**Background**
A robotics laboratory studies grasping with industrial arms. Its two-jaw grippers need a new set of jaws for almost every object. It needs a five-finger robotic hand, a right hand of roughly human size, that an arm can carry to bottles, balls, tools and small bars. The arm moves the object; the hand only has to grasp and hold it.

**Goals**
- Hold 1 kg in a power grasp. Also pinch with the fingertips, and hold flat things between thumb and forefinger.
- Press with 5 N at each fingertip and 10 N at the thumb's tip.
- Settle on uneven objects without a command for each joint.
- Close fully from open within 2.5 s.
- Report touch at every tip and on the palm, and the position of every digit.
- Keep hold of the object when motor power is cut.
- Last 100,000 grasps.
- Let a damaged finger be changed with hand tools, with the hand on the arm and the other fingers in place.

**Constraints**
- At most 310 mm from the arm's flange to the fingertips, a palm no wider than 95 mm, and at most 1.6 kg.
- Arm flange: ISO 9409-1-31.5-4-M5, with a 40 mm rim. The finished hand must bolt on and off as one unit.
- Existing controller: 24 V DC for the motors through bridges with adjustable current limits, 24 W continuous and 3 A at peak, and 5 V for sensors. Its cable ends in a 26-way high-density D-sub plug with M3 locking screws.
- Dry indoor laboratory; no sealing needed.
- Five hands a year, at no more than €10,000 each with assembly and any tooling.

The designer's answer:

**1. What the loads ask for**
A 1 kg object hanging across four fingers puts 9.8 / 4 = 2.5 N on each, so the 5 N fingertip press governs the finger drives. The thumb must answer with 10 N. The grip must survive a power cut, so each closing drive has to lock itself or carry a brake.

**2. Four motors**
- *One motor per finger* adds two gearmotors of 125 g. With my upper mass estimate of 1.4 kg the hand reaches 1.65 kg, over the limit, and costs two more drives.
- *One motor for all four fingers* would need about 500 N from one screw, twice what a pair needs. A 5 W motor gives about half of that.
- *One motor per pair* fits. Two more motors bend and swing the thumb.

All are 24 mm gearmotors, 77.5 mm long over their terminals. Three hang in an open cage under an aluminium deck 117 mm above the hand's underside; the fourth hangs under the thumb.

**3. A screw that closes and locks**
Each pair has an M6 screw of 1 mm lead in a bronze nut. Its lead angle is 3.4° and the friction angle 7.9° (friction 0.12), so it holds without current. A ball screw would run back and need a brake.

- Motor: 8 mN m × 25 × 0.8 = 0.16 N m at 240 rpm.
- Thrust: 160 / (2.675 × tan 11.3°) = 299 N. I expect about 265 N after guide friction, and rate the drive at 250 N.
- Need: an estimated 189 to 253 N for 5 N on both tips, return springs included.
- Bearing: a double-row 3800, C0 1,400 N, takes thrust both ways. A D socket floats on the motor shaft, so the gearhead carries torque only.

The rods stand 8.5 mm behind the screw, which puts 250 × 8.5 = 2.1 N m on the nut, and 4.3 N m at the drive's 500 N peak. A flange in a steel T slot takes this off the thread.

**4. Letting two fingers disagree**
If both fingers hung rigidly on the nut, the first to touch would stop the other. Instead a rocker on the nut pushes two rods, 9 mm to either side. At 23° of tilt the rods differ by 2 × 9 × sin 23° = 7.0 mm, most of a full closing stroke.

Two caged springs keep the rocker level up to 1.65 N/mm × 4 mm × 9 mm = 59 N mm, so the open hand can be pre-shaped. The price is that a pinch with one finger of a pair gets full force only after its idle neighbour has reached its own stop.

**5. Fingers that curl by bars**
Each rod meets the first phalanx 6 mm from its hinge. Two crossed bars make the middle and end joints follow. Joints left free to wrap would suit odd shapes better, but the tip's attitude in a pinch would be uncertain. I accept a fixed curl.

Fingers are 15 mm wide at a pitch of about 20 mm. Joints use hardened 2.5 mm pins in bronze bushes, chosen for the 100,000 grasps. A return spring in each finger pulls with 3.6 to 7.6 N and takes up the play in bars and rods.

**6. A thumb that carries its own motor**
The thumb must face the fingers for a pinch and stand aside for a flat grip, so it swings through 120°. Bending it from a motor in the cage would mean a second drive through the 6 mm swing shaft. I hang the motor under the thumb's housing and let its leads cross the swing in a free loop.

- Bending: an M6 screw, limited by current to 180 N. It needs an estimated 100 to 170 N for 10 N at the tip.
- Swing: 300:1 gearhead and 24:40 teeth, 500:1 in all, giving 72°/s, and limited by current to 0.6 N m. That is 0.6 / 0.0375 = 16 N at the thumb's hinge. With the hand on its side, the hanging motor asks 0.125 × 9.81 × 0.034 = 0.04 N m.

**7. Materials and processes for five a year**
The cost aim rules out castings and their patterns.

- Frame, deck and palm: 6061, milled from stock. Phalanges and thumb housing: 7075, milled. Inside corners are mostly 1.6 mm or larger, for 3 mm cutters.
- Knuckles: C45 steel, because the wall round the bar's pin is only about 1 mm. Bars: stainless 303.
- Screws and gears: 42CrMo4, turned or hobbed. Nuts and bushes: phosphor bronze.
- Covers and face plates: laser-cut sheet.
- Pads: silicone, pressed in simple moulds.
- Bought: gearmotors, bearings, rod ends, pins, springs, potentiometers and touch films.

**8. Wires that let a finger go**
Touch leads run in a slot beside the bars, down the back of the palm and through deck slots that open backward, so a finger leaves with its plug. Only motors have two-way sockets, so no sensor plug can meet 24 V. Sensor plugs of the same size can still be swapped, so each channel is tried before use. The D-sub is clamped to a bracket on the base, which takes the plug's push and the cable's pull.

**9. Bolting to the arm**
The base has a 40 mm recess and four 5.5 mm holes on a 31.5 mm circle. The M5 heads stand on a ring 12.5 mm above the flange's face. The finger motors' terminals end 24 mm higher, so a spanner gets in from the sides.

**Making and assembly**
1. Press the bushes in from inside the forks and ream each pair in line.
2. Build each finger from the tip down, with its spring, knuckle and rod.
3. Fit the swing motor, with its pinion, and the lead screws to the deck. Set the rocker springs on the bench, run on the nuts, then add the swing shaft and lid.
4. Build the thumb, fix it on the swing shaft and fit the hood.
5. Add the rear posts; lower the palm over the screws.
6. Drop in the fingers from behind, screw them down and close the back.
7. Hang the finger motors from below; add front posts, board and base; plug in and tie the leads.

**Service**
- Finger: five cover screws, one knuckle screw from the front, one shoulder screw at the rocker, one plug.
- Finger motor: with base and board off, two screws from below; screw and bearing stay.

**Check against the brief**
- 1 kg power grasp: to be tested. It asks 2.5 N of each finger against the 5 N aimed at; grip on smooth objects is open.
- Fingertip pinch and flat grip: thumb swing provided; to be tested.
- 5 N per fingertip: to be tested. The worst point needs an estimated 253 N, just over the 250 N rating, so there is no margin without peak current. The controller must therefore be set to finish a fingertip press with a short burst of at most 0.6 A, twice the rated current, after which the screw holds the force; how often the motor can bear this without overheating has to be tried.
- 10 N at the thumb: to be tested; 170 N of 180 N at worst. Those 6% rest on an estimate, so the linkage forces must be worked out fully, and the current limit raised if they ask for it.
- Settling on uneven objects: met between fingers, up to 7.0 mm of difference between a pair's rods; within a finger the curl is fixed, and whether that suits the laboratory's objects is open until tried.
- Closing in 2.5 s: met at rated speed when the drives run together; to be tested for a fist. Fingers 7.7 mm / 4 mm/s = 1.9 s, thumb 1.6 s, swing 1.7 s. In a fist, a thumb that waited for the fingers would end at 1.9 + 1.6 = 3.5 s, so the controller has still to be programmed to start it 0.7 s after them. It then ends at 0.7 + 1.6 = 2.3 s, which leaves 0.2 s for the motor's run-up. The closing time still needs a trial, as does the thumb's way over the fingers without a clash.
- Touch and position: met, with six films and six potentiometers.
- Hold without power: met for finger and thumb closing at rest, 3.4° of lead against 7.9° of friction; greased threads under the arm's vibration have to be tried. The swing has no lock beyond gearhead friction; to be tested, and it needs a brake if it yields.
- 100,000 grasps: to be tested. At 7.6 N the return springs' hooks bend at about 1,500 MPa, some 60% of even music wire's strength, where about half is usual for this life; the springs must be changed for less stressed ones first.
- Finger change: to be tested. The screws can be reached on the arm, but the plug has to be drawn up through the narrow space between motors and board. A way to change the thumb on the arm isn't shown and has to be worked out.
- Height 310 mm: met, 277 mm overall and 274.5 mm from the flange's face. Palm 95 mm: met, 85 mm.
- Mass 1.6 kg: estimated at 1.2 to 1.4 kg; to be weighed.
- Flange, and bolting on as one unit: met.
- Supply: met with the bridges' current limits, 0.9 A (22 W) continuous and 1.74 A at peak. The sensors take 5 V. The D-sub matches in type; its pin order must be had from the laboratory.
- Dry laboratory: met; nothing is sealed.
- €10,000: not costed; parts, tooling and assembly hours must be added up before release. Four motors, no castings, sheet covers and bought rod ends serve it.

design.py (build123d, millimetres) builds the pieces and their assembly, and ends with product, the parts list, where each made piece names the folder of its shop programs. Its other words: bodies: what moves as one, the first standing still; joins: how the copies of a body hold; joints: a tree, each at 0 in the pose drawn; stops: copies that meet at the end of a range; loops: pins that close a linkage; couples: gears, screws, belts and cables; followers: pushed along until they touch; springs: their two ends; cables: drawn only; order: each copy with the way it comes from, and how far; show: about six seconds of the product at work; beside: lies by the product; yearly: how many are made in a year; spec: the ratings, loads, sizes and flows of such a product; drives: what moves each axis; tools: tool points with their payload. Part 1 of 3:

FILE: design.py
import cmath
import functools
import math

from build123d import *


# ---- Cage. Heights are above the table.
BOSS_D, BOSS_H, BASE_TOP = 59, 3, 8
BASE_CORNERS = [(30, -30, 5), (30.5, -3, 3.2), (37.5, 0, 3), (42, 30, 4)]  # x, y, radius
RING_D, RING_H = 42, 7
# Tool side of the flange ISO 9409-1-31.5-4-M5: the H7 recess takes the arm's 40 h8 rim. The finished hand is bolted on with four hexagon
# bolts M5x20, whose heads stand on the ring, where an 8 mm spanner reaches them from both sides of the cage
PILOT_D, PILOT_DEPTH, BOLT_CIRCLE, BOLT_HOLE, FLANGE_PIN = 40, 2.5, 31.5, 5.5, 5
RING_BORE, BOSS_GROOVE, BOSS_GROOVE_DEPTH = 24, (44, 55), 5.5
POST_D, COLLAR_H, COLLAR_BORE = 7, 6, 4.2
FRONT_POST, REAR_POST = (25.5, -24.5), (37.5, 23)
STUD_L, STUD_RUN_OUT, TOMMY_D, TOMMY_DROP = 15, 2, 2, 4
POST_TAP, REAR_POST_TAP = 6.5, 7.5
EAR_SCREW, EAR_FLAT, EAR_FLAT_L = 12, 3.1, 17  # seats of the board on the rear posts
DECK_Z = 117
POST_L = DECK_Z - BASE_TOP - 2 * COLLAR_H
TEST_D, TEST_H, TEST_AT = 24, 50, (-15.5, -71)

# ---- Deck and hood. From here on, heights are above the deck's underside.
DECK_END, DECK_TOP, LID_T = 4, 11, 2
LID_TOP, HOOD_TOP, HOOD_ROOF = DECK_TOP + LID_T, 27.5, 2.2
FRONT_Y, WING_Y, BACK_Y = -30, 2.2, 28.5
NOSE_X, NOSE_R, WAIST_X, WAIST_R = 30.5, 8, 32, 4
BACK_X, SIDE_TAPER = 42.3, 7
THRUST_BOSS_X = 14.5  # the boss round each finger screw's bearing, with x toward the hand's side
THRUST_BOSS = [(THRUST_BOSS_X, -10), (THRUST_BOSS_X, 4, 3), (4.5, 13.3, 3), (-3.5, 13.3, 3), (-7.4, 9.2, 3.2), (-THRUST_BOSS_X, 9.2, 2), (-THRUST_BOSS_X, -10)]
DECK_FLOOR, DECK_POCKETS = 2, [[(-21.5, -20.5), (-11.5, -20.5), (-11.5, -7), (-17, -7), (-17, -0.5), (-29, -0.5), (-29, -9.5), (-21.5, -9.5)],
                               [(-10.5, -2.5), (1, -2.5), (1, 4), (-10.5, 4)]]  # under the lid, to save weight
HOOD_ROOM = [(-24, -36, 0), (-24, -20, 3.2), (-21.5, -17.5, 0), (-21.5, -10.5, 3), (-29.5, -10.5, 3.2), (-29.5, 3.6, 3.2), (23, 4.4, 3.2), (23, -4.5, 0), (44, -4.5, 0), (44, -36, 0)]
HOOD_SCREWS = [(-25, -14), (26.5, 0.2)]  # their heads lie flush in the roof
LID_SCREWS, LID_PINS = [(-16, -24), (4, -1), (28, -9)], [(-14, -4), (17, -1)]
PALM_SCREW, PALM_PIN = (37, 14.5), (36.6, 8.5)
WIRE_WAYS, WIRE_WAY_D, WIRE_MOUTH = [(x, 25.5) for x in (-28.5, -9, 9, 28.5)], 4, 3.2  # open to the back, so that a finger comes off with its plug
GROMMET_GRIP, GROMMET_WALL, GROMMET_RIM = 0.1, 0.4, 0.6

# ---- Gearmotors and bearings
MOTOR_D, GEARHEAD_L, BAND_D, BAND_L, CAN_L, CAP_D, CAP_L = 24, 24, 23.4, 5.5, 40.5, 22, 3.5
MOTOR_L, TAG_R, TAG_L = GEARHEAD_L + BAND_L + CAN_L + CAP_L, 8.5, 4
STAKES, STAKE_D, STAKE_DEPTH, STAKE_DROP = 4, 1.6, 0.4, 2.5  # the dents that hold the can on its flange
CAP_NOTCH, CAP_NOTCH_TURN, TAG_W, TAG_T, TAG_EYE = 1.4, 235, 2, 0.5, 0.9  # the end cap's two notches and its solder tags
SPIGOT_D, SPIGOT_H, SHAFT_D, SHAFT_L, SWING_SHAFT_L, FLAT, FACE_TAP = 14, 2, 4, 8, 14, 0.5, 5  # gearhead's face
MOTOR_SCREW_R, MOTOR_GRIP, MOTOR_HEAD_D = 10, 1.8, 4.2
# A finger motor is screwed to an adapter on the bench. The adapter's ring enters the deck, and two screws from below hold its ears,
# so the motor comes off while screw and bearing stay
ADAPTER_D, ADAPTER_ARM, ADAPTER_PILOT, ADAPTER_RING, ADAPTER_PLAY, ADAPTER_SINK = 18, 5, 16, 1.5, 0.3, 1.7
ADAPTER_EAR, ADAPTER_TURN, ADAPTER_TAP, MOTOR_HEAD_ROOM, PILOT_PLAY = 14.2, 30, 5, 2.5, 0.02
B3800, B686, B684 = (10, 19, 7), (6, 13, 5), (4, 9, 4)  # bore, outside, width
JOURNAL_FIT = 0.004  # the swing shaft's journals, k5
BEARING_FIT, LIP_D, SHOULDER_D = 0.01, 10.5, 8  # thrust journals m5; seats N7 where the ring is pressed in, H7 where it slides

# ---- The three screws. Heights are above the gearhead's face. Each stands in a double-row angular-contact bearing, held both ways, and floats
# on the gearhead's shaft by a D socket, so that the gearhead takes no thrust
SCREW_D, LEAD, SCREW_FOOT, THRUST_Z, SCREW_COLLAR_D, SCREW_COLLAR_H = 6, 1, 2.2, 4, 12, 1
THRUST_TOP = THRUST_Z + B3800[2]
SCREW_SHOULDER = THRUST_TOP + SCREW_COLLAR_H
THRUST_LIP, SNAP_D, SNAP_T, SNAP_GAP, SNAP_GROOVE_D, SNAP_GROOVE_W = 16.5, 12, 0.8, 1.5, 9.5, 0.9
DRIVE_PLAY, DRIVE_DEPTH, DRIVE_PILOT, CHIP_ROOM = 0.04, 6, 3, 4.5

# ---- Finger drives
SCREW_X, SCREW_Y, THREAD_FOOT, RETAINER_R, RETAINER_TAP = 18, 13.5, 15.5, 11.7, 7
END_PLAY = 0.2  # under the top bearing, which only steadies the screw: the journal slides in it
NUT_W, NUT_BACK, NUT_BELOW, NUT_ABOVE, NUT_EDGE, STUD_D, STUD_TAP = 8.6, 4.45, 15, 3.5, 0.4, 5, 5.5
# The nut's flange runs in a T slot, which takes the rods' whole moment; the thread's own play takes up the slot's error of position.
FLANGE_W, FLANGE_T, SLIDE_PLAY, SLIDE_GAP = 13, 2, 0.05, 0.2
GUIDE_Z, GUIDE_T, GUIDE_FLOOR, GUIDE_WALL, GUIDE_EAR_R, GUIDE_SINK = (17, 44), 4, 0.8, 1.2, 2, 0.5
GUIDE_SCREWS = [(x, z) for x in (-8.8, 8.8) for z in (21, 40)]
ROCKER_Z, ROCKER_ARM, ROCKER_T, ROCKER_HUB, ROCKER_END, ROCKER_FORK, ROCKER_ROOT = 32, 9, 8, 4.5, 3, 3.3, 4.6
ROCKER_Y = NUT_BACK + 0.05 + ROCKER_T / 2
STUD_END = ROCKER_Y + ROCKER_T / 2 + 0.1
# Each spring, 1.65 N/mm and pressed in by 4 mm, is caged on a plunger whose nut is set so that the head just touches the level rocker's lug.
# The rocker stays level up to 59 N mm, which is 0.26 N at a fingertip, and tilts when one of its fingers is stopped.
SPRING_D, SPRING_WIRE, SPRING_COILS, SPRING_FREE, SPRING_L = 4.4, 0.5, 6.5, 13, 9
SPRING_Y, SPRING_PAD, LEDGE_T, ROCKER_X, ROCKER_LUG = 2.1, 5.8, 3, 12.2, 4.4
PLUNGER_BORE, PLUNGER_PLAY, PLUNGER_STEM, PLUNGER_THREAD, PLUNGER_RUN_OUT = 3, 0.04, 11, 3.5, 0.7
SPRING_FOOT = LEDGE_T - NUT_BELOW
PLUNGER_HEAD = -ROCKER_LUG / 2 - SPRING_FOOT - SPRING_L
# The rod ends' balls slip onto their pins: below onto a shoulder screw in the rocker's fork, above onto a dowel between two spacers.
# That dowel slips into the phalanx with retaining compound, and the joint's discs cover its ends.
EYE_D, EYE_W, EYE_SHANK, EYE_L, EYE_TAP, BALL_D, BALL_W, BALL_BORE = 6, 2.2, 3.4, 10, 5.5, 4.2, 3.2, 2
ROD_PIN_D, SPACER_D, SPACER_BORE, SPACER_PLAY = 1.98, 3, 2.1, 0.05
ROCKER_PIN_L, ROCKER_PIN_DEPTH, ROCKER_PIN_THREAD, ROCKER_PIN_HEAD = 8, 7.9, (1.6, 2.5), (4, 2)
ROD_D, ROD_L, LOCK_NUT_AF, LOCK_NUT_H = 2.5, 23, 5, 1.25

# ---- Palm
FACE_R, FACE_Y, FACE_T, FACE_X, FACE_TOP, FACE_CROWN = 250, 5.6, 1.5, 38.7, 55, 57.6
FACE_SCREWS = [(x, z) for x in (-35.7, 35.7) for z in (31.5, 50.7)] + [(0, 54.3)]
PALM_PAD_L, PALM_PAD_W, PALM_PAD_T, PALM_PAD_Z = 69, 20, 2, 41.7
PALM_FILM_L, PALM_FILM_W, FILM_T, PALM_LEAD, PALM_LEAD_D, PALM_GROMMET = 44, 12, 0.3, (-5.5, 41.7), 2, 3
SIDE_TOP, CROWN_TOP, BROW_R, BROW_Y, BROW_Z = 66.5, 71.5, 15, 19, 56.7
LINTEL, POST_HEAD_D, SHAFT_END_D, PALM_TAP = 13, 6.2, 8.4, 5.5
LEG_X, LEG_R, RIB_X, WALL_Y, WINDOW_R, CEILING, CEILING_FLAT = 33.5, 1.5, 2, 8.5, 2.6, 49.3, (13, 23)
SIDE_POCKET_X, SIDE_POCKET_Y, SIDE_POCKET_Z = 38.3, 12, (19, 41)
SEAT_W, SEAT_STOP, ROD_WAY, ROD_WAY_Y = 15.8, 2.5, 8, 1.2
BACK_COVER_T, COVER_SUNK, COVER_SCREWS = 1.2, 3.8, [(x, z) for x in (-37.5, 37.5) for z in (16, 44)] + [(0, 30)]
KNUCKLES = [(30.5, 15, 69, 7, 3), (10.3, 17.5, 72, 2.3, 1)]  # outer and inner: x, y, z, fan, turn toward the middle

# ---- Digits. A phalanx has its joint on the x axis, its back toward +y and its length along z; pins are (radius, angle).
FINGER_W, JOINT_R = 15, 8
PIN_D, PIN_SEAT, PIN_FIT = 2.5, 2.48, 2.53  # hardened pins m6; the reamed seat that they are pressed into, dry; the bore that runs on them
SMALL_PIN_D, SMALL_SEAT = 2.02, 2  # the keepers are oversize pins, pressed into H7
FORK_X, TONGUE_X, ROOT_FORK_X, ROOT_X, FORK_R = 5.9, 5.35, 4.7, 6.3, 1.6
ROOT_FLOOR, ROOT_STEP, SHOULDER_R, SHOULDER_Z = 7.2, 1.5, 8.3, 6.5
SLOT_W, SLOT_DEPTH, FIRST_SLOT_DEPTH, BAY_X = 4.2, 14.5, 14.9, 5.5
# A bush is pressed in from inside the fork up to its flange, with the cheek lying on an anvil; each pair is then reamed through in line.
BUSH_D, BUSH_PRESS, BUSH_FLANGE_D, BUSH_FLANGE_T = 4.5, 0.02, 5.8, 0.5
BUSH_L = BUSH_FLANGE_T + FINGER_W / 2 - FORK_X
HUB_L, HUB_FLAT = 1.45, 0.4  # the root joints' bushes stand out, to centre the discs; the flat, toward the back, keys the potentiometer
PLATE_W, PLATE_T, PLATE_SCREW_X, PLATE_TAP = 11.2, 1, 3.6, 3.5
LONG_PLATE, SHORT_PLATE = (21.2, 8.4, 18.5), (16.4, 4.9, 12.9)  # length and two screws; the lower screw stands higher
FIRST_FRONT, FIRST_JOINT, FIRST_FORK, FIRST_KEEPER = -9.5, (-1.5, 33), 11, (-6, 16)
MIDDLE_L, MIDDLE_FORK, MIDDLE_KEEPER, MIDDLE_BEND = 28, 9, (-4.6, 11.5), 97
THUMB_FRONT, THUMB_JOINT, THUMB_KEEPER = -11.5, (-3.5, 34), (-8, 17.5)
TIP_R, TIP_Z, TIP_SLANT, TIP_BEND, TIP_NOSE, TIP_KEEPER = 12, 10.3, 62, 79, 0.5, (-4, 11)
KEEPER_MOUTH = 0.9
TIP_SCREW_Z, TIP_SCREW_X, TIP_SCREW_UP, TIP_PAD_Z, TIP_PAD_T, TIP_PAD_EDGE = 4, 4.9, 4, 7, 1.7, 1.3
TIP_ROOM, TIP_HOLLOW, TIP_LEAD, TIP_LEAD_D = (8.5, 16), (3.3, 20), (1.4, 22), 1.5  # the pad's silicone adhesive pots the lead in its hole
TIP_FILM_W, TIP_FILM_X, TIP_FILM_END = 7.6, -1.2, 1.2  # the film covers the curve and the flat that pinches, beside the upper screw
DISC_D, DISC_T, POT_HUB = 14, 1.3, 6.5
POT_X, POT_TAIL, POT_TAIL_W, POT_TAP = ROOT_X + 0.1, 12.3, 4, 3.3  # the case is screwed down by its tail
KNUCKLE_X, FOOT_TOP, FOOT_Z, FOOT_FRONT, FOOT_BACK, FOOT_NOTCH = 4.15, -10.3, -14.5, -8, 7, 0.3
# A knuckle's screw slants in from the front, under the open finger, and draws the foot down on its seat and back against the stop
FOOT_SCREW, FOOT_SLANT, FOOT_GRIP, FOOT_SPOT, FOOT_TAP = -3.9, 35, 3.1, 1.2, 11
KNUCKLE_HUB, LOBE_R, STEM_Y, STEM_R, SPACER_WAY, FORK_PIN_WAY = 3.2, 2.3, -1.7, 1.35, 1.85, 1.55
ROD_PIN, KNUCKLE_PIN, MIDDLE_PIN, FIRST_PIN, TIP_PIN = (6, -38), (5.2, 212), (5.5, -43), (5.2, 192), (5.5, -34)
LONG_BAR, SHORT_BAR, BAR_EYE, BAR_HUB, BAR_W, BAR_SHANK, BAR_T = 34, 27, 4.2, 3.6, 4, 2.2, 1.8
# A return spring pulls from each knuckle's pin to a lug on the long bar, with 3.6 N when the finger is open and 7.6 N when it is shut.
# It keeps the bar, the rod's ends, the rocker and the thread on one flank of their play
RETURN_D, RETURN_WIRE, RETURN_GAPS, BAR_LUG, BAR_LUG_R, BAR_LUG_HOLE = 3.5, 0.45, (1.6, 2.4), (3.1, 22), 1.15, 1
TOUCH_LEAD_D, LANE = 0.6, 1.5  # the touch lead runs beside the bars, and bends round their hubs
FINGER_POSE, FINGER_TRAVEL, ROCKER_TILT = -2, 81, 23  # the travel ends with the fingertips on the palm's pad

# ---- Thumb. Its housing has the swing axis at x = 0 and reaches out along +x.
SWING, PINION = (13.5, -17), (-2.5, -17)
MODULE, WHEEL_TEETH, PINION_TEETH, BACKLASH, GEAR_Z, GEAR_W = 0.5, 40, 24, 0.05, 6.3, 4
SWING_LOW, SWING_HIGH, SHAFT_TOP, SHAFT_TAP, PINION_HUB, PINION_FOOT = 1, 10.6, 22.3, 6.5, 9, 2.3
WAVE_D, WAVE_H = 12.8, 0.5  # the upper bearing slides in the lid, under a wave washer that takes up the stack's error
LID_BOSS_D, LID_BOSS_TOP = 16.5, 16.9
SWING_POT_D, SWING_POT_H, SWING_POT_EAR, SWING_POT_EAR_T, SWING_POT_NOSE = 12, 8.5, MOTOR_SCREW_R, 1.5, 6  # its screws end in the motor screws' counterbores
ARM_W, ARM_Z, ARM_TOP, ARM_FLARE = 14, 17.2, 25, 5
HOUSING_IN, HOUSING_OUT, HOUSING_W, HOUSING_WALL, CHANNEL_W = 20.5, 47, 24, 4, 15.6
HOUSING_Z, HOUSING_LOW, HOUSING_BROW, LUG_R = -14, 13.5, 24, 2.6
THUMB_MOTOR_X, THUMB_MOTOR_Z, THUMB_X, THUMB_Z = 34, -17, 37.5, 18
SCOOP_Z, SCOOP_ANGLE = 16.5, 29
PLATE_SCREWS = [(x, y) for x in (23, 45) for y in (-10, 10)]
THUMB_COVER_SCREWS = [(y, z) for y in (-9.9, 9.9) for z in (-2, 9)]
# The motor plate's bearing block stands clear in its pocket, and the housing shuts the bearing in. The plate's two ends are pushed against the cover
# before its screws are tightened, so that the plate alone sets the width of the shoe's track
BLOCK_W, BLOCK_R, BLOCK_PLAY, THUMB_MOTOR_TURN = 21.4, 5, 0.1, 45
BLOCK_TOP = THUMB_MOTOR_Z + THRUST_TOP - 0.1
THUMB_RELIEF, THUMB_SCREW_TOP = (4.6, 1.5), 26.3
THUMB_NUT_W, THUMB_NUT_R, THUMB_NUT_Z, THUMB_NUT_PIN, THUMB_NUT_SLOT, THUMB_LINK = 12, 4.4, (-3.6, 3), 8.5, (6.1, -2.9), 14.5
# The nut's long shoe runs between the bearing block and the steel cover, and takes the link's moment; its step lands on the block as the open stop
SHOE_Z, SHOE_STEP = (-15.7, 7.5), 1.1
SHOE_X = (BLOCK_W / 2 + SLIDE_PLAY / 2, HOUSING_OUT - THUMB_MOTOR_X - SLIDE_PLAY / 2)
THUMB_PIN, ANCHOR_PIN, ANCHOR_Z, ANCHOR_T, ANCHOR_SCREW, ANCHOR_BOSS = (5.8, -8), (5, 180), (-9.3, -1.6), 4.8, -4.8, 3.2
# The thumb's closing stop is the housing's brow; the potentiometer's tail lies beyond the reach of the phalanx's heel.
THUMB_WIRE_WAY, THUMB_TAIL = (-6, 7, 3), -52  # y, z, diameter; turn of the potentiometer's tail
THUMB_POSE, THUMB_RANGE, SWING_RANGE = -32, (-9, 61), (-115, 5)
COVER_T = 1.5
# The thumb's four leads cross the swing in one free loop, from a clip under its motor to a tie on the front post.
CLIP_X, CLIP_PAD, CLIP_W, CLIP_WALL, CLIP_SLOT, MOTOR_LEAD_D = -2, 7, 2.5, 0.7, 4.2, 1.4  # the clip
TIE_W, TIE_T, TIE_HEAD, POST_TIE_Z, GEARHEAD_TIE_Z = 2.5, 0.8, 3.5, 18, -10
POST_TIE, GEARHEAD_TIE = (POST_D, 2.9, -95, 60), (MOTOR_D, 0.9, 120, 60)  # diameters of the bar and the bundle; where the bundle and the tie's head lie

# ---- Junction board. Heights are above the table.
BOARD_X, BOARD_EAR_X, BOARD_EAR_H, BOARD_Z, BOARD_T = 33, 42, 13, (17, 108), 1.6
BOARD_Y = REAR_POST[1] + EAR_FLAT
BOARD_SCREWS = [(s * REAR_POST[0], BASE_TOP + COLLAR_H + z) for s in (-1, 1) for z in (EAR_SCREW, POST_L - EAR_SCREW)]
SOCKETS = {  # ways, x, z; JST PH, 2 mm pitch; only the motors have two ways, so that no sensor's plug mates with 24 V
    "little": (4, -27, 31), "palm": (3, 0, 37.5), "ring": (4, -8.4, 31), "middle": (4, 8.4, 31), "index": (4, 27, 31), "thumb": (4, 27, 22),
    "swing angle": (3, -27, 22), "little pair motor": (2, -17.7, 37.5), "swing motor": (2, -17.7, 31), "thumb motor": (2, 17.7, 31), "index pair motor": (2, 17.7, 37.5)}
SOCKET_H, HEADER_Z, HEADER_SCREWS, HEADER_HOLE = 8, 23.8, 33.3, 3.2  # 26-way high-density D-sub, shell A, with screw locks; it points out of the back
HEADER_H, HEADER_FLANGE, LOCK_AF, LOCK_H, LOCK_STUD = 5.5, (39.2, 12.5, 0.8), 5, 4.7, 5
# The screw locks clamp the header's flange to a bracket on the base, which takes the push of the plug and the pull of its cable
BRACKET_X, BRACKET_LEG, BRACKET_T, BRACKET_RIM, BRACKET_FOOT, BRACKET_SCREW, PANEL_T, PANEL_PLAY = 24.5, 7, 4, 3, 5, (21, 25.5), 1.2, 0.4
PANEL_Y = BOARD_Y + BOARD_T + HEADER_H + HEADER_FLANGE[2]

COARSE = {1.6: 0.35, 2: 0.4, 2.5: 0.45, 3: 0.5, 4: 0.7, 6: 1}
CLEAR = {1.6: 1.8, 2: 2.4, 2.5: 2.9, 3: 3.4, 4: 4.5}
SUNK = {1.6: 3, 2: 4.5, 3: 6.7}
X, Y, Z = Vector(1, 0, 0), Vector(0, 1, 0), Vector(0, 0, 1)
UP, DOWN = (Align.CENTER, Align.CENTER, Align.MIN), (Align.CENTER, Align.CENTER, Align.MAX)


# ---- Linkages. Points in a digit's plane are complex numbers y + iz.
def polar(radius, angle):
    return cmath.rect(radius, math.radians(angle))


def pair(point):
    return point.real, point.imag


def follower(turn, anchor, joint, crank, bar):
    """The angle of the next joint when a phalanx stands at turn and a crossed bar runs from anchor to crank."""
    reach = polar(anchor[0], anchor[1] - turn) - complex(*joint)
    opening = math.acos((abs(reach) ** 2 + crank[0] ** 2 - bar ** 2) / (2 * abs(reach) * crank[0]))
    return (math.degrees(cmath.phase(reach) + opening) - crank[1] + 180) % 360 - 180


def finger_angles(turn):
    middle = follower(turn, KNUCKLE_PIN, FIRST_JOINT, MIDDLE_PIN, LONG_BAR)
    return middle, follower(middle, FIRST_PIN, (0, MIDDLE_L), TIP_PIN, SHORT_BAR)


def thumb_end_angle(turn):
    return follower(turn, ANCHOR_PIN, THUMB_JOINT, TIP_PIN, LONG_BAR)


def thumb_nut_height(turn):
    pin = complex(THUMB_X, THUMB_Z) + polar(THUMB_PIN[0], THUMB_PIN[1] + turn)
    return pin.imag - math.sqrt(THUMB_LINK ** 2 - (pin.real - THUMB_MOTOR_X - THUMB_NUT_PIN) ** 2)


def knuckle_place(side, x, y, z, fan, turn):
    return Pos(side * x, y, z) * Rot(0, side * fan, 0) * Rot(0, 0, -side * turn)


SEATS = [knuckle_place(side, *KNUCKLES[k]) for side, k in ((-1, 0), (-1, 1), (1, 1), (1, 0))]


def spot(place, x=0, y=0, z=0):
    return (place * Pos(x, y, z)).position


def way(place, direction):
    return spot(place, *direction) - place.position


def facing(at, normal):
    return Plane(at, z_dir=normal).location


FOOT_AXIS = Pos(0, FOOT_SCREW, FOOT_Z) * Rot(FOOT_SLANT, 0, 0)


def guide_screw_place(x, z):
    """The head of a nut guide's screw, sunk just under the front of the palm's wall."""
    return facing((x, on_face(abs(x) - SUNK[2] / 2, z, FACE_T).position.Y, z), -Y)


def side_x(y):
    return BACK_X - (BACK_Y - y) * math.tan(math.radians(SIDE_TAPER))


def on_face(x, z, depth=0.0):
    """A place on the palm's hollow face, depth behind it, with z pointing out of the palm."""
    out = Vector(-x, -math.sqrt(FACE_R ** 2 - x * x), 0) / FACE_R
    return facing(Vector(0, FACE_Y - FACE_R, z) - out * (FACE_R + depth), out)


def on_tip(angle, x=0, further=0, depth=0.0):
    """A place on the fingertip's curve, angle round it and further along its tangent, with z pointing outward."""
    return Pos(x, TIP_R - JOINT_R, TIP_Z) * Rot(-angle, 0, 0) * Pos(0, depth - TIP_R, further) * Rot(90, 0, 0)


def mirrored(x, y):
    return [(-x, y), (x, y)]


def around(centres, points):
    return [(x + dx, y + dy) for x, y in centres for dx, dy in points]


def level(points, z):
    return [(x, y, z) for x, y in points]


# ---- Sketches and features that several pieces share
def outline(corners):
    """A polygon through (x, y) or (x, y, radius)."""
    with BuildSketch() as sketch:
        points = [c[:2] for c in corners]
        area = sum(a[0] * b[1] - a[1] * b[0] for a, b in zip(points, points[1:] + points[:1]))
        Polygon(*(points if area > 0 else points[::-1]), align=None)
        for corner in (c for c in corners if c[2:] and c[2]):
            fillet(sketch.vertices().sort_by_distance((*corner[:2], 0))[0], corner[2])
    return sketch.sketch


def symmetric(corners):
    return outline(corners + [(-c[0], *c[1:]) for c in reversed(corners)])


def block(x, y, z, mode=Mode.ADD):
    with Locations((sum(x) / 2, sum(y) / 2, sum(z) / 2)):
        Box(x[1] - x[0], y[1] - y[0], z[1] - z[0], mode=mode)


def hole(points, along, d, depth, mouth=0.0, far=0.0, point=False):
    """Holes from points along a direction, with chamfers at the mouth and the far end, or with the drill's point."""
    r = d / 2
    end = [(r + far, -depth), (r, far - depth)] if far else [(r, -depth)]
    start = [(r, -mouth), (r + mouth, 0), (r + mouth, 0.2), (0, 0.2)] if mouth else [(r, 0.2), (0, 0.2)]
    section = Face(Wire.make_polygon([(x, 0, z) for x, z in [(0, -depth - 0.6 * r * point), *end, *start]]))
    with Locations(*[facing(p, -along) for p in points]):
        add(Solid.revolve(section, 360, Axis.Z), mode=Mode.SUBTRACT)


def tapped(points, along, d, depth, through=False):
    pitch = COARSE[d]
    if not through:
        hole(points, along, d - pitch, depth + 2 * pitch, point=True)
    hole(points, along, d, depth)


def countersunk(points, along, d, depth, head=None):
    hole(points, along, CLEAR[d], depth, mouth=((head or SUNK[d]) - CLEAR[d]) / 2)


def cross_hole(y, z, d, half, mouth=0.0):
    hole([(half, y, z)], -X, d, 2 * half, mouth, mouth)


def turned(profile):
    """Revolves (diameter, z) corners about the z axis."""
    revolve(Plane.XZ * outline([(d / 2, z) for d, z in profile]), Axis.Z)


def sleeve(outside, bore, length, edge=0.2):
    turned([(bore, 0), (outside - 2 * edge, 0), (outside, edge), (outside, length - edge), (outside - 2 * edge, length), (bore, length)])


def deck_plan(front_only=False):
    with BuildSketch() as plan:
        add(symmetric([(NOSE_X, FRONT_Y, NOSE_R), (WAIST_X, WING_Y, WAIST_R), (side_x(WING_Y), WING_Y), (BACK_X, BACK_Y)]))
        if front_only:
            with Locations((0, FACE_Y - FACE_R)):
                Circle(FACE_R + FACE_T - 0.1, mode=Mode.INTERSECT)
    return plan.sketch


def arch(half, foot, shoulder, crown):
    with BuildSketch() as sketch:
        with BuildLine():
            Polyline((-half, shoulder), (-half, foot), (half, foot), (half, shoulder))
            ThreePointArc((half, shoulder), (0, crown), (-half, shoulder))
        make_face()
    return sketch.sketch


def face_band(front, back, half):
    """The plan of a layer that follows the palm's face, between two depths; its ends are square to it."""
    with BuildSketch() as sketch:
        with BuildLine():
            rows = [[tuple(on_face(x, 0, depth).position)[:2] for x in (-half, 0, half)] for depth in (front, back)]
            for row in rows:
                ThreePointArc(*row)
            for k in (0, 2):
                Line(rows[0][k], rows[1][k])
        make_face()
    return sketch.sketch


TIP_RUN = (2 * JOINT_R - TIP_R + (TIP_R - PLATE_T) * math.cos(math.radians(TIP_SLANT))) / math.sin(math.radians(TIP_SLANT))


def tip_line(depth, start, run):
    """The fingertip's curve at a depth under its plate: start, three points of the arc, end."""
    points = [on_tip(0, 0, start - TIP_Z, depth), *(on_tip(TIP_SLANT * k / 2, depth=depth) for k in range(3)), on_tip(TIP_SLANT, 0, run, depth)]
    return [tuple(p.position)[1:] for p in points]


def tip_band(outer, inner, start, run):
    with BuildSketch(Plane.YZ) as sketch:
        with BuildLine():
            rows = [tip_line(depth, start, run) for depth in (outer, inner)]
            for row in rows:
                Line(*row[:2])
                ThreePointArc(*row[1:4])
                Line(*row[3:])
            for k in (0, 4):
                Line(rows[0][k], rows[1][k])
        make_face()
    return sketch.sketch


def gear_outline(teeth):
    pitch, pressure = MODULE * teeth / 2, math.radians(20)
    base, root, top = pitch * math.cos(pressure), pitch - 1.25 * MODULE, pitch + MODULE
    involute = lambda angle: math.tan(angle) - angle
    half = lambda r: (math.pi * MODULE - BACKLASH) / (4 * pitch) + involute(pressure) - involute(math.acos(min(base / r, 1)))
    with BuildSketch() as sketch:
        with BuildLine():
            for k in range(teeth):
                at = lambda r, side, n=k: pair(cmath.rect(r, 2 * math.pi * n / teeth + side * half(r)))
                ThreePointArc(at(root, -1), at(pitch, -1), at(top, -1))
                Line(at(top, -1), at(top, 1))
                ThreePointArc(at(top, 1), at(pitch, 1), at(root, 1))
                Line(at(root, 1), at(root, -1, k + 1))
        make_face()
    return sketch.sketch


def thrust_seat(x, y, z, top, seat):
    """The seat of a screw's bearing, and the room under its inner ring."""
    hole([(x, y, top)], -Z, seat, top - z - THRUST_Z, mouth=0.3)
    hole([(x, y, top)], -Z, THRUST_LIP, top - z - THRUST_Z + 0.3)


def motor_screw_holes(screws, z, top):
    hole(level(screws, top), -Z, CLEAR[2], top - z)
    hole(level(screws, top), -Z, MOTOR_HEAD_D, top - z - MOTOR_GRIP)


def beside(x, y, turn=0, reach=MOTOR_SCREW_R):
    return around([(x, y)], [pair(polar(side * reach, turn)) for side in (-1, 1)])


def adapter_plan(play=0.0):
    """A disc with the ears along x and the arms for the gearhead's screws along y."""
    with BuildSketch() as plan:
        Circle(ADAPTER_D / 2 + play)
        for reach, turn in ((ADAPTER_EAR, 0), (MOTOR_SCREW_R, 90)):
            SlotCenterToCenter(2 * reach, ADAPTER_ARM + 2 * play, rotation=turn)
        fillet([v for v in plan.vertices() if abs(math.hypot(v.X, v.Y) - ADAPTER_D / 2 - play) < 0.01 and abs(v.X * v.Y) > 1], FORK_R - play)
    return plan.sketch


def d_shell(more=0.0):
    """The outline of the header's shell."""
    return symmetric([(12 + more, -4.6 - more, 2.9 + more), (13.6 + more, 4.6 + more, 2.9 + more)])


def d_section(d, flat):
    """A round with a flat toward +y."""
    with BuildSketch() as sketch:
        Circle(d / 2)
        with Locations((0, d - flat)):
            Rectangle(d, d, mode=Mode.SUBTRACT)
    return sketch.sketch


def screw_body(upper):
    """A screw's journal with its snap ring's groove, collar and D socket; upper are the (diameter, z) corners above the collar."""
    journal, groove = B3800[0] + BEARING_FIT, THRUST_Z - SNAP_GROOVE_W
    turned([(0, SCREW_FOOT), (journal - 0.6, SCREW_FOOT), (journal, SCREW_FOOT + 0.3), (journal, groove), (SNAP_GROOVE_D, groove), (SNAP_GROOVE_D, THRUST_Z),
            (journal, THRUST_Z), (journal, THRUST_TOP), (SCREW_COLLAR_D, THRUST_TOP), (SCREW_COLLAR_D, SCREW_SHOULDER), *upper])
    hole([(0, 0, SCREW_FOOT)], Z, DRIVE_PILOT, DRIVE_DEPTH + CHIP_ROOM, mouth=0.8, point=True)
    extrude(Plane.XY.offset(SCREW_FOOT) * d_section(SHAFT_D + DRIVE_PLAY, FLAT), DRIVE_DEPTH, mode=Mode.SUBTRACT)


def plate_screws(plate, start, front):
    return [(side * PLATE_SCREW_X, front, start + z) for side, z in zip((-1, 1), plate[1:])]


def hollow_phalanx(front, plate, top, bottom, depth=SLOT_DEPTH):
    """The rebate and tapped holes for a face plate that ends at top, the bars' slot, and a bay opposite each screw."""
    start = top - plate[0]
    low, high = start + plate[1], start + plate[2]
    block((-PLATE_W / 2 - 0.1, PLATE_W / 2 + 0.1), (front - 1, front + PLATE_T), (-10, 50), Mode.SUBTRACT)
    half = SLOT_W / 2
    room = outline([(-half, -10), (half, -10), (half, bottom), (BAY_X, bottom, FORK_R), (BAY_X, high - 2.2, FORK_R), (half, high - 2.2), (half, 50),
                    (-half, 50), (-half, top - 1.5), (-BAY_X, top - 1.5, FORK_R), (-BAY_X, low + 2.2, FORK_R), (-half, low + 2.2)])
    extrude(Plane.XZ.offset(-front) * room, -depth, mode=Mode.SUBTRACT)
    tapped(plate_screws(plate, start, front + PLATE_T), Y, 1.6, PLATE_TAP)


def fork(half, floor, toward):
    """Opens a phalanx from its floor to its end, between two cheeks."""
    gap = outline([(-half, floor, FORK_R), (half, floor, FORK_R), (half, floor + 30 * toward), (-half, floor + 30 * toward)])
    extrude(Plane.XZ * gap, 15, both=True, mode=Mode.SUBTRACT)


def both_sides(sketch, inner):
    for side in (-1, 1):
        extrude(Plane.YZ.offset(side * inner) * sketch, side * FINGER_W, mode=Mode.SUBTRACT)


def tongue(bend):
    """Thins a phalanx's root to fit the fork below it; the shoulder clears that fork's cheeks up to bend."""
    touch = polar(SHOULDER_R, 180 - bend)
    with BuildSketch() as relief:
        Circle(SHOULDER_R)
        add(outline([(10, -10), (10, SHOULDER_Z), (0, SHOULDER_Z), pair(touch), pair(touch + polar(14, 270 - bend)), (-14, -10)]))
    both_sides(relief.sketch, TONGUE_X)


# ---- Cage
def make_base_plate():
    with BuildPart() as plate:
        extrude(Plane.XY.offset(BOSS_H) * symmetric(BASE_CORNERS), BASE_TOP - BOSS_H)
        Cylinder(BOSS_D / 2, BOSS_H, align=UP)
        Cylinder(RING_D / 2, BASE_TOP + RING_H, align=UP)
        with BuildSketch():
            Circle(BOSS_GROOVE[1] / 2)
            Circle(BOSS_GROOVE[0] / 2, mode=Mode.SUBTRACT)
        extrude(amount=BOSS_GROOVE_DEPTH, mode=Mode.SUBTRACT)
        hole([(0, 0, 0)], Z, PILOT_D, PILOT_DEPTH, 0.5)
        hole([(0, 0, 0)], Z, RING_BORE, BASE_TOP + RING_H)
        hole(level([pair(polar(BOLT_CIRCLE / 2, 45 + 90 * k)) for k in range(4)], 0), Z, BOLT_HOLE, BASE_TOP + RING_H)
        hole([(BOLT_CIRCLE / 2, 0, PILOT_DEPTH)], Z, FLANGE_PIN, BASE_TOP + RING_H - PILOT_DEPTH, 0.3)
        hole(level(mirrored(*FRONT_POST) + mirrored(*REAR_POST), BASE_TOP), -Z, CLEAR[4], BASE_TOP - BOSS_H)
        hole(level(mirrored(*BRACKET_SCREW), BASE_TOP), -Z, CLEAR[3], BASE_TOP - BOSS_H)
    return plate.part


def make_front_post():
    with BuildPart() as post:
        turned([(0, 0), (POST_D - 0.4, 0), (POST_D, 0.2), (POST_D, POST_L - 0.2), (POST_D - 0.4, POST_L),
                (4, POST_L), (4, POST_L + STUD_L - 0.5), (3, POST_L + STUD_L), (0, POST_L + STUD_L)])
        tapped([(0, 0, 0)], Z, 4, POST_TAP)
        hole([(0, POST_D / 2, POST_L - TOMMY_DROP)], -Y, TOMMY_D, POST_D)
    return post.part


def make_rear_post():
    with BuildPart() as post:
        sleeve(POST_D, 0, POST_L)
        tapped([(0, 0, 0)], Z, 4, POST_TAP)
        tapped([(0, 0, POST_L)], -Z, 3, REAR_POST_TAP)
        for ends in ((0, EAR_FLAT_L), (POST_L - EAR_FLAT_L, POST_L)):
            block((-POST_D, POST_D), (EAR_FLAT, POST_D), ends, Mode.SUBTRACT)
        tapped([(0, EAR_FLAT, z) for z in (EAR_SCREW, POST_L - EAR_SCREW)], -Y, 2.5, POST_D, through=True)
    return post.part


def make_collar():
    with BuildPart() as collar:
        sleeve(POST_D, COLLAR_BORE, COLLAR_H)
    return collar.part


def make_test_cylinder():
    with BuildPart() as cylinder:
        sleeve(TEST_D, 0, TEST_H, 0.5)
    return cylinder.part


SCREW_AXES = mirrored(SCREW_X, SCREW_Y)
RETAINERS = around(SCREW_AXES, mirrored(RETAINER_R, 0))
ADAPTER_TURNS = (ADAPTER_TURN, -ADAPTER_TURN)


def make_deck():
    with BuildPart() as deck:
        extrude(deck_plan(), DECK_END)
        with BuildSketch() as raised:
            add(deck_plan(front_only=True))
            for side in (-1, 1):
                add(outline([(side * (SCREW_X + x), SCREW_Y + y, *radius) for x, y, *radius in THRUST_BOSS]))
            fillet([v for v in raised.vertices() if abs(abs(abs(v.X) - SCREW_X) - THRUST_BOSS_X) < 0.01 and WING_Y < v.Y < SCREW_Y], FORK_R)
        extrude(amount=DECK_TOP)
        for (x, y), turn in zip(SCREW_AXES, ADAPTER_TURNS):
            thrust_seat(x, y, 0, DECK_TOP, B3800[1] - BEARING_FIT)
            extrude(Pos(x, y) * Rot(0, 0, turn) * adapter_plan(ADAPTER_PLAY), ADAPTER_SINK, mode=Mode.SUBTRACT)
            hole([(x, y, ADAPTER_SINK)], Z, ADAPTER_PILOT, THRUST_Z - ADAPTER_SINK, mouth=0.3)
            with BuildSketch(Plane.XY.offset(ADAPTER_SINK)):
                with Locations((x, y)):
                    SlotCenterToCenter(2 * MOTOR_SCREW_R, MOTOR_HEAD_D, rotation=turn + 90)
            extrude(amount=MOTOR_HEAD_ROOM, mode=Mode.SUBTRACT)
            tapped(level(beside(x, y, turn, ADAPTER_EAR), ADAPTER_SINK), Z, 2, ADAPTER_TAP)
        tapped(level(RETAINERS, DECK_TOP), -Z, 2.5, RETAINER_TAP)
        for corners in DECK_POCKETS:
            extrude(Plane.XY.offset(DECK_FLOOR) * outline([(*c, WINDOW_R) for c in corners]), DECK_TOP, mode=Mode.SUBTRACT)
        gear_floor = SWING_LOW + B686[2]
        hole([(*SWING, DECK_TOP)], -Z, MODULE * (WHEEL_TEETH + 4), DECK_TOP - gear_floor)
        hole([(*SWING, gear_floor)], -Z, B686[1] - BEARING_FIT, B686[2], mouth=0.3)
        hole([(*SWING, 0)], Z, LIP_D, SWING_LOW)
        hole([(*PINION, 0)], Z, SPIGOT_D, DECK_TOP, mouth=0.3)
        motor_screw_holes(beside(*PINION, 90), 0, DECK_TOP)
        tapped(level(mirrored(*FRONT_POST), 0), Z, 4, DECK_TOP, through=True)
        tapped(level(HOOD_SCREWS, DECK_TOP), -Z, 3, DECK_TOP, through=True)
        tapped(level(LID_SCREWS, DECK_TOP), -Z, 2, 5)
        hole(level(LID_PINS, DECK_TOP), -Z, PIN_SEAT, DECK_TOP, mouth=0.3)
        hole(level(mirrored(*PALM_PIN), DECK_END), -Z, PIN_SEAT, DECK_END, mouth=0.3)
        hole(level(mirrored(*REAR_POST) + mirrored(*PALM_SCREW), 0), Z, CLEAR[3], DECK_END)
        hole(level(WIRE_WAYS, 0), Z, WIRE_WAY_D, DECK_END)
        for x, y in WIRE_WAYS:
            block((x - WIRE_MOUTH / 2, x + WIRE_MOUTH / 2), (y, BACK_Y), (0, DECK_END), Mode.SUBTRACT)
    return deck.part


def make_motor_adapter():
    pilot, top = ADAPTER_PILOT - PILOT_PLAY, MOTOR_GRIP + ADAPTER_RING
    with BuildPart() as adapter:
        extrude(adapter_plan(), MOTOR_GRIP)
        turned([(0, MOTOR_GRIP), (pilot, MOTOR_GRIP), (pilot, top - 0.3), (pilot - 0.6, top), (0, top)])
        hole([(0, 0, 0)], Z, SPIGOT_D, top, mouth=0.3)
        hole(level(beside(0, 0, 0, ADAPTER_EAR) + beside(0, 0, 90), 0), Z, CLEAR[2], MOTOR_GRIP)
    return adapter.part


def make_gear_lid():
    boss = LID_BOSS_TOP - DECK_TOP
    with BuildPart() as lid:
        extrude(deck_plan(front_only=True), LID_T)
        with Locations(SWING):
            Cylinder(LID_BOSS_D / 2, boss, align=UP)
        hole(level(SCREW_AXES, 0), Z, B3800[1] + 1, LID_T)
        hole([(*SWING, 0)], Z, B686[1] + BEARING_FIT, SWING_HIGH + B686[2] + WAVE_H - DECK_TOP, mouth=0.3)
        hole([(*SWING, 0)], Z, LIP_D, boss)
        hole([(*PINION, 0)], Z, SWING_POT_NOSE + 1, LID_T)
        tapped([(PINION[0], PINION[1] + s * SWING_POT_EAR, 0) for s in (-1, 1)], Z, 2, LID_T, through=True)
        countersunk(level(LID_SCREWS, LID_T), -Z, 2, LID_T)
        hole(level(LID_PINS, 0), Z, PIN_FIT, LID_T, mouth=0.3)
        hole(level(HOOD_SCREWS, 0), Z, CLEAR[3], LID_T)
    return lid.part


def make_hood():
    height = HOOD_TOP - LID_TOP
    with BuildPart() as hood:
        extrude(deck_plan(front_only=True), height)
        extrude(outline(HOOD_ROOM), height - HOOD_ROOF, mode=Mode.SUBTRACT)
        countersunk(level(HOOD_SCREWS, height), -Z, 3, height)
    return hood.part


def make_junction_board():
    low, high = (z - sum(BOARD_Z) / 2 for z in BOARD_Z)
    with BuildPart() as board:
        extrude(symmetric([(BOARD_EAR_X, low), (BOARD_EAR_X, low + BOARD_EAR_H), (BOARD_X, low + BOARD_EAR_H, 1),
                           (BOARD_X, high - BOARD_EAR_H, 1), (BOARD_EAR_X, high - BOARD_EAR_H), (BOARD_EAR_X, high)]), BOARD_T)
        hole([(x, z - sum(BOARD_Z) / 2, 0) for x, z in BOARD_SCREWS], Z, 2.7, BOARD_T)
        hole(level(mirrored(HEADER_SCREWS / 2, HEADER_Z - sum(BOARD_Z) / 2), 0), Z, HEADER_HOLE, BOARD_T)
    return board.part


def make_header_bracket():
    back, inner, (length, height, _) = PANEL_Y + PANEL_T, BRACKET_X - BRACKET_LEG, HEADER_FLANGE
    low, high = (HEADER_Z + side * (height / 2 + BRACKET_RIM) for side in (-1, 1))
    half = [(inner, low, 3.2), (inner, BASE_TOP), (BRACKET_X, BASE_TOP), (BRACKET_X, high, 2)]
    with BuildPart() as bracket:
        extrude(Plane.XZ.offset(-back) * symmetric(half), BRACKET_T)
        for ends in ((-BRACKET_X, -inner), (inner, BRACKET_X)):
            block(ends, (BRACKET_SCREW[1] - BRACKET_LEG / 2, back), (BASE_TOP, BASE_TOP + BRACKET_FOOT))
        panel = Plane.XZ.offset(-PANEL_Y)
        with BuildSketch(panel):
            with Locations((0, HEADER_Z)):
                RectangleRounded(length + 2 * PANEL_PLAY, height + 2 * PANEL_PLAY, FORK_R)
        extrude(amount=BRACKET_T, mode=Mode.SUBTRACT)
        extrude(panel * Pos(0, HEADER_Z) * d_shell(PANEL_PLAY), -PANEL_T, mode=Mode.SUBTRACT)
        hole([(x, PANEL_Y, z) for x, z in mirrored(HEADER_SCREWS / 2, HEADER_Z)], Y, HEADER_HOLE, PANEL_T)
        tapped(level(mirrored(*BRACKET_SCREW), BASE_TOP), Z, 3, BRACKET_FOOT, through=True)
    return bracket.part


# ---- Palm
GUIDE_HEADS = [guide_screw_place(x, z) for x, z in around(mirrored(SCREW_X, 0), GUIDE_SCREWS)]


def make_palm_frame():
    rise = [run * math.tan(math.radians(fan)) for run, fan in ((CEILING_FLAT[0] - RIB_X, KNUCKLES[1][3]), (CEILING_FLAT[1] - LEG_X, KNUCKLES[0][3]))]
    window = [(RIB_X, 0), (RIB_X, CEILING + rise[0], WINDOW_R), (CEILING_FLAT[0], CEILING), (CEILING_FLAT[1], CEILING), (LEG_X, CEILING + rise[1], WINDOW_R), (LEG_X, 0)]
    pocket = [(SCREW_X, SIDE_POCKET_Z[0]), *((SIDE_POCKET_X, z, WINDOW_R) for z in SIDE_POCKET_Z), (SCREW_X, SIDE_POCKET_Z[1])]
    with BuildPart() as palm:
        with BuildSketch(Plane.XY.offset(DECK_END)):
            add(symmetric([(side_x(0), 0), (BACK_X, BACK_Y)]))
            with Locations((0, FACE_Y - FACE_R)):
                Circle(FACE_R + FACE_T, mode=Mode.SUBTRACT)
        extrude(amount=CROWN_TOP)
        extrude(Plane.XZ * arch(BACK_X + 1, 0, SIDE_TOP, CROWN_TOP), -40, mode=Mode.INTERSECT)
        brow = outline([(BROW_Y - BROW_R, 0), (BROW_Y - BROW_R, BROW_Z + BROW_R, BROW_R), (40, BROW_Z + BROW_R), (40, 0)])
        extrude(Plane.YZ * brow, 50, both=True, mode=Mode.INTERSECT)
        extrude(Plane.XZ * symmetric([(LEG_X, 0), (LEG_X, LINTEL, LEG_R)]), -40, mode=Mode.SUBTRACT)
        for side in (-1, 1):
            for corners, floor in ((window, WALL_Y), (pocket, SIDE_POCKET_Y)):
                extrude(Plane.XZ.offset(-floor) * outline([(side * c[0], *c[1:]) for c in corners]), -40, mode=Mode.SUBTRACT)
        for seat in SEATS:
            with Locations(seat * Pos(0, 0, FOOT_Z + SEAT_STOP)):
                Box(SEAT_W, 50, 25, align=UP, mode=Mode.SUBTRACT)
            extrude(Plane(seat).offset(FOOT_Z) * symmetric([(SEAT_W / 2, -25), (SEAT_W / 2, FOOT_BACK, FORK_R)]), SEAT_STOP, mode=Mode.SUBTRACT)
            notch = outline([(-ROD_WAY / 2, ROD_WAY_Y, 3.1), (ROD_WAY / 2, ROD_WAY_Y, 3.1), (ROD_WAY / 2, 25), (-ROD_WAY / 2, 25)])
            extrude(Plane(seat).offset(FOOT_Z + SEAT_STOP) * notch, -SEAT_STOP - bridge(seat) - 0.6, mode=Mode.SUBTRACT)
            axis = seat * FOOT_AXIS
            hole([spot(axis, z=FOOT_SPOT)], way(axis, -Z), CLEAR[3], 2 * FOOT_SPOT + 0.1)
            tapped([axis.position], way(axis, -Z), 3, FOOT_TAP, through=True)
        hole(level(SCREW_AXES, CEILING), Z, B684[1] - BEARING_FIT, B684[2])
        hole(level(SCREW_AXES, CEILING), Z, SHAFT_END_D, B684[2] + 0.6)
        hole([spot(place, z=GUIDE_SINK) for place in GUIDE_HEADS], Y, CLEAR[2], GUIDE_T, mouth=(SUNK[2] - CLEAR[2]) / 2 + GUIDE_SINK)
        hole(level(mirrored(*REAR_POST), DECK_END), Z, POST_HEAD_D, 3.3)
        tapped(level(mirrored(*PALM_SCREW), DECK_END), Z, 3, 7)
        hole(level(mirrored(*PALM_PIN), DECK_END), Z, PIN_FIT, 5, mouth=0.3, point=True)
        tapped([(x, BACK_Y, z) for x, z in COVER_SCREWS], -Y, 2, PALM_TAP)
        for x, z in FACE_SCREWS:
            place = on_face(x, z, FACE_T)
            tapped([place.position], way(place, -Z), 2, PALM_TAP)
        place = on_face(*PALM_LEAD, FACE_T)
        hole([place.position], way(place, -Z), PALM_LEAD_D, PALM_GROMMET)
    return palm.part


def bridge(seat):
    """How thick the palm's bridge is under a knuckle: its ceiling slopes as the seat does."""
    x = seat.position.X
    edge = Vector(math.copysign(CEILING_FLAT[abs(x) > SCREW_X], x), 0, CEILING)
    return (spot(seat, 0, 0, FOOT_Z) - edge).dot(way(seat, Z))

def make_palm_face():
    with BuildPart() as face:
        extrude(face_band(0, FACE_T, FACE_X), FACE_CROWN + 1)
        extrude(Plane.XZ * arch(FACE_X + 0.5, HOOD_TOP + 0.1, FACE_TOP, FACE_CROWN), -10, mode=Mode.INTERSECT)
        for place in (on_face(x, z) for x, z in FACE_SCREWS):
            countersunk([place.position], way(place, -Z), 2, FACE_T + 0.1)
        place = on_face(*PALM_LEAD)
        hole([place.position], way(place, -Z), CLEAR[PALM_LEAD_D], FACE_T + 0.1)
    return face.part


def make_palm_pad(recess=True):
    with BuildPart() as pad:
        extrude(face_band(-PALM_PAD_T, 0, FACE_X), PALM_PAD_W, both=True)
        with BuildSketch(Plane.XZ):
            SlotOverall(PALM_PAD_L, PALM_PAD_W)
        extrude(amount=-10, mode=Mode.INTERSECT)
        fillet(pad.faces().sort_by(SortBy.AREA)[-2:].sort_by(Axis.Y)[0].edges(), PALM_PAD_T - 0.3)
        if recess:
            extrude(face_band(-FILM_T, 1, PALM_FILM_L / 2 + 0.5), PALM_FILM_W / 2 + 0.5, both=True, mode=Mode.SUBTRACT)
    return pad.part


def make_palm_film():
    with BuildPart() as film:
        extrude(face_band(-FILM_T, 0, PALM_FILM_L / 2), PALM_FILM_W / 2, both=True)
    return film.part


def make_back_cover():
    with BuildPart() as cover:
        extrude(arch(BACK_X, 0, SIDE_TOP, CROWN_TOP - 0.2), BACK_COVER_T)
        countersunk(level(COVER_SCREWS, BACK_COVER_T), -Z, 2, BACK_COVER_T, COVER_SUNK)
    return cover.part


# ---- Finger drives
THREAD_TOP = CEILING - END_PLAY
NUT_FRONT = WALL_Y + GUIDE_FLOOR + SLIDE_PLAY / 2 - SCREW_Y
LEDGE_X, LEDGE_FRONT, LUG_FRONT = ROCKER_ARM + SPRING_PAD / 2, SPRING_Y - SPRING_PAD / 2, SPRING_Y - SPRING_D / 2 - ROCKER_Y


def make_lead_screw():
    top, journal = CEILING + B684[2], B684[0] - BEARING_FIT
    with BuildPart() as screw:
        screw_body([(SCREW_D, SCREW_SHOULDER), (SCREW_D, THREAD_TOP - 0.6), (SCREW_D - 1.2, THREAD_TOP), (journal, THREAD_TOP), (journal, top - 0.3), (journal - 0.6, top), (0, top)])
    return screw.part


def make_finger_nut():
    with BuildPart() as nut:
        block((-FLANGE_W / 2, FLANGE_W / 2), (NUT_FRONT, NUT_FRONT + FLANGE_T), (-NUT_BELOW, NUT_ABOVE))
        chamfer(nut.faces().sort_by(Axis.Y)[0].edges().filter_by(Axis.X), NUT_EDGE)
        block((-NUT_W / 2, NUT_W / 2), (NUT_FRONT + FLANGE_T, NUT_BACK), (-NUT_BELOW, NUT_ABOVE))
        block((-LEDGE_X, LEDGE_X), (LEDGE_FRONT, LEDGE_FRONT + SPRING_PAD), (-NUT_BELOW, LEDGE_T - NUT_BELOW))
        with BuildSketch(Plane.XZ):
            Circle(STUD_D / 2 - 0.02)
        extrude(amount=-STUD_END)
        chamfer(nut.edges().sort_by(Axis.Y)[-1], 0.3)
        hole(level(mirrored(ROCKER_ARM, SPRING_Y), SPRING_FOOT), -Z, PLUNGER_BORE, LEDGE_T)
        tapped([(0, 0, NUT_ABOVE)], -Z, SCREW_D, NUT_ABOVE + NUT_BELOW, through=True)
        tapped([(0, STUD_END, 0)], -Y, 2.5, STUD_TAP)
    return nut.part


def make_nut_guide():
    slot, mouth = FLANGE_W / 2 + SLIDE_GAP, NUT_W / 2 + SLIDE_GAP
    with BuildPart() as guide:
        with BuildSketch(Plane.XZ) as plan:
            add(symmetric([(slot + GUIDE_WALL, z) for z in GUIDE_Z]))
            with Locations(*GUIDE_SCREWS):
                Circle(GUIDE_EAR_R)
            fillet([v for v in plan.vertices() if abs(abs(v.X) - slot - GUIDE_WALL) < 0.01 and GUIDE_Z[0] + 0.1 < v.Y < GUIDE_Z[1] - 0.1], FORK_R)
        extrude(amount=-GUIDE_T)
        block((-slot, slot), (GUIDE_FLOOR, GUIDE_FLOOR + FLANGE_T + SLIDE_PLAY), GUIDE_Z, Mode.SUBTRACT)
        block((-mouth, mouth), (GUIDE_FLOOR, GUIDE_T), GUIDE_Z, Mode.SUBTRACT)
        tapped([(x, 0, z) for x, z in GUIDE_SCREWS], Y, 2, GUIDE_T, through=True)
    return guide.part


def make_rocker():
    pins, floor = mirrored(ROCKER_ARM, 0), ROCKER_T / 2 - ROCKER_PIN_DEPTH
    side = [(ROCKER_X, -ROCKER_END, 1), (ROCKER_X, ROCKER_END - 0.5, ROCKER_END)]
    profile = outline([(0, -ROCKER_HUB, ROCKER_HUB), *side, (0, ROCKER_HUB, ROCKER_HUB), *((-x, z, r) for x, z, r in reversed(side))])
    with BuildPart() as rocker:
        extrude(Plane.XZ * profile, ROCKER_T / 2, both=True)
        with BuildSketch(Plane.XZ):
            with Locations(*pins):
                Circle(ROCKER_LUG / 2)
        extrude(amount=-LUG_FRONT)
        with BuildSketch():
            with Locations(*mirrored(ROCKER_ROOT + ROCKER_ARM, 0)):
                SlotOverall(2 * ROCKER_ARM, ROCKER_FORK)
        extrude(amount=ROCKER_HUB, both=True, mode=Mode.SUBTRACT)
        hole([(0, ROCKER_T / 2, 0)], -Y, STUD_D, ROCKER_T, 0.3, 0.3)
        hole([(x, ROCKER_T / 2, z) for x, z in pins], -Y, BALL_BORE, ROCKER_PIN_DEPTH, 0.3)
        tapped([(x, floor, z) for x, z in pins], -Y, ROCKER_PIN_THREAD[0], floor - LUG_FRONT, through=True)
    return rocker.part


def make_rocker_spring():
    with BuildPart() as spring:
        Cylinder(SPRING_D / 2, SPRING_L, align=UP)
        Hole(SPRING_D / 2 - SPRING_WIRE)
    return spring.part


PLUNGER_END = PLUNGER_STEM + PLUNGER_THREAD


def make_plunger():
    stem = PLUNGER_BORE - PLUNGER_PLAY
    with BuildPart() as plunger:
        turned([(0, -PLUNGER_HEAD), (SPRING_D, -PLUNGER_HEAD), (SPRING_D, 0), (stem, 0), (stem, PLUNGER_STEM - 0.2), (ROD_D, PLUNGER_STEM),
                (ROD_D, PLUNGER_END - 0.3), (ROD_D - 0.6, PLUNGER_END), (0, PLUNGER_END)])
    return plunger.part


def make_ball_spacer():
    with BuildPart() as spacer:
        Cylinder(SPACER_D / 2, ROOT_FORK_X - BALL_W / 2 - SPACER_PLAY, align=UP)
        Hole(SPACER_BORE / 2)
    return spacer.part


# ---- Digits
FOOT_HEAD = FOOT_AXIS * Pos(0, 0, FOOT_GRIP)


def make_knuckle():
    lobe, scoop = polar(*KNUCKLE_PIN), polar(ROD_PIN[0], ROD_PIN[1] + FINGER_POSE)
    half, neck = SEAT_W / 2 - 0.05, scoop.real - SPACER_WAY
    chin, head, slope = lobe.imag - LOBE_R, FOOT_HEAD.position, math.tan(math.radians(FOOT_SLANT))
    toe = [(head.Y + (FOOT_TOP - head.Z) / slope, FOOT_TOP), (FOOT_FRONT, head.Z + (FOOT_FRONT - head.Y) * slope)]
    with BuildPart() as knuckle:
        with BuildSketch(Plane.YZ):
            Circle(KNUCKLE_HUB)
            with Locations(pair(lobe)):
                Circle(LOBE_R)
            brow = KNUCKLE_PIN[1] - math.degrees(math.acos((KNUCKLE_HUB - LOBE_R) / KNUCKLE_PIN[0]))
            add(outline([pair(polar(KNUCKLE_HUB, brow)), pair(lobe + polar(LOBE_R, brow)), (lobe.real, chin), (STEM_Y, chin, STEM_R), (STEM_Y, FOOT_TOP, STEM_R),
                         *toe, (FOOT_FRONT, FOOT_Z), (FOOT_BACK, FOOT_Z), (FOOT_BACK, scoop.imag - SPACER_WAY, 1), (neck, scoop.imag - SPACER_WAY, SPACER_WAY),
                         (KNUCKLE_HUB, 0)]))
        extrude(amount=half, both=True)
        both_sides(outline([(-10, FOOT_TOP), (10, FOOT_TOP), (10, 5), (-10, 5)]), KNUCKLE_X)
        block((-SLOT_W / 2, SLOT_W / 2), (-10, 10), (FOOT_TOP, 5), Mode.SUBTRACT)
        with BuildSketch(Plane.XY.offset(FOOT_Z)):
            with Locations((0, FOOT_BACK)):
                SlotOverall(2 * (FOOT_BACK - FOOT_NOTCH), SLOT_W, rotation=90)
        extrude(amount=FOOT_TOP - FOOT_Z, mode=Mode.SUBTRACT)
        for ends in ((-10, -POT_X), (POT_X, 10)):
            block(ends, (-POT_TAIL_W / 2 - 0.05, 10), (FOOT_Z, FOOT_TOP), Mode.SUBTRACT)
        for point in (0, lobe):
            cross_hole(*pair(point), PIN_SEAT, KNUCKLE_X, 0.2)
        tapped([(-POT_X, 0, -POT_TAIL)], X, 1.6, POT_TAP)
        hole([head], way(FOOT_HEAD, -Z), CLEAR[3], FOOT_GRIP + 2 * FOOT_SPOT)
    return knuckle.part
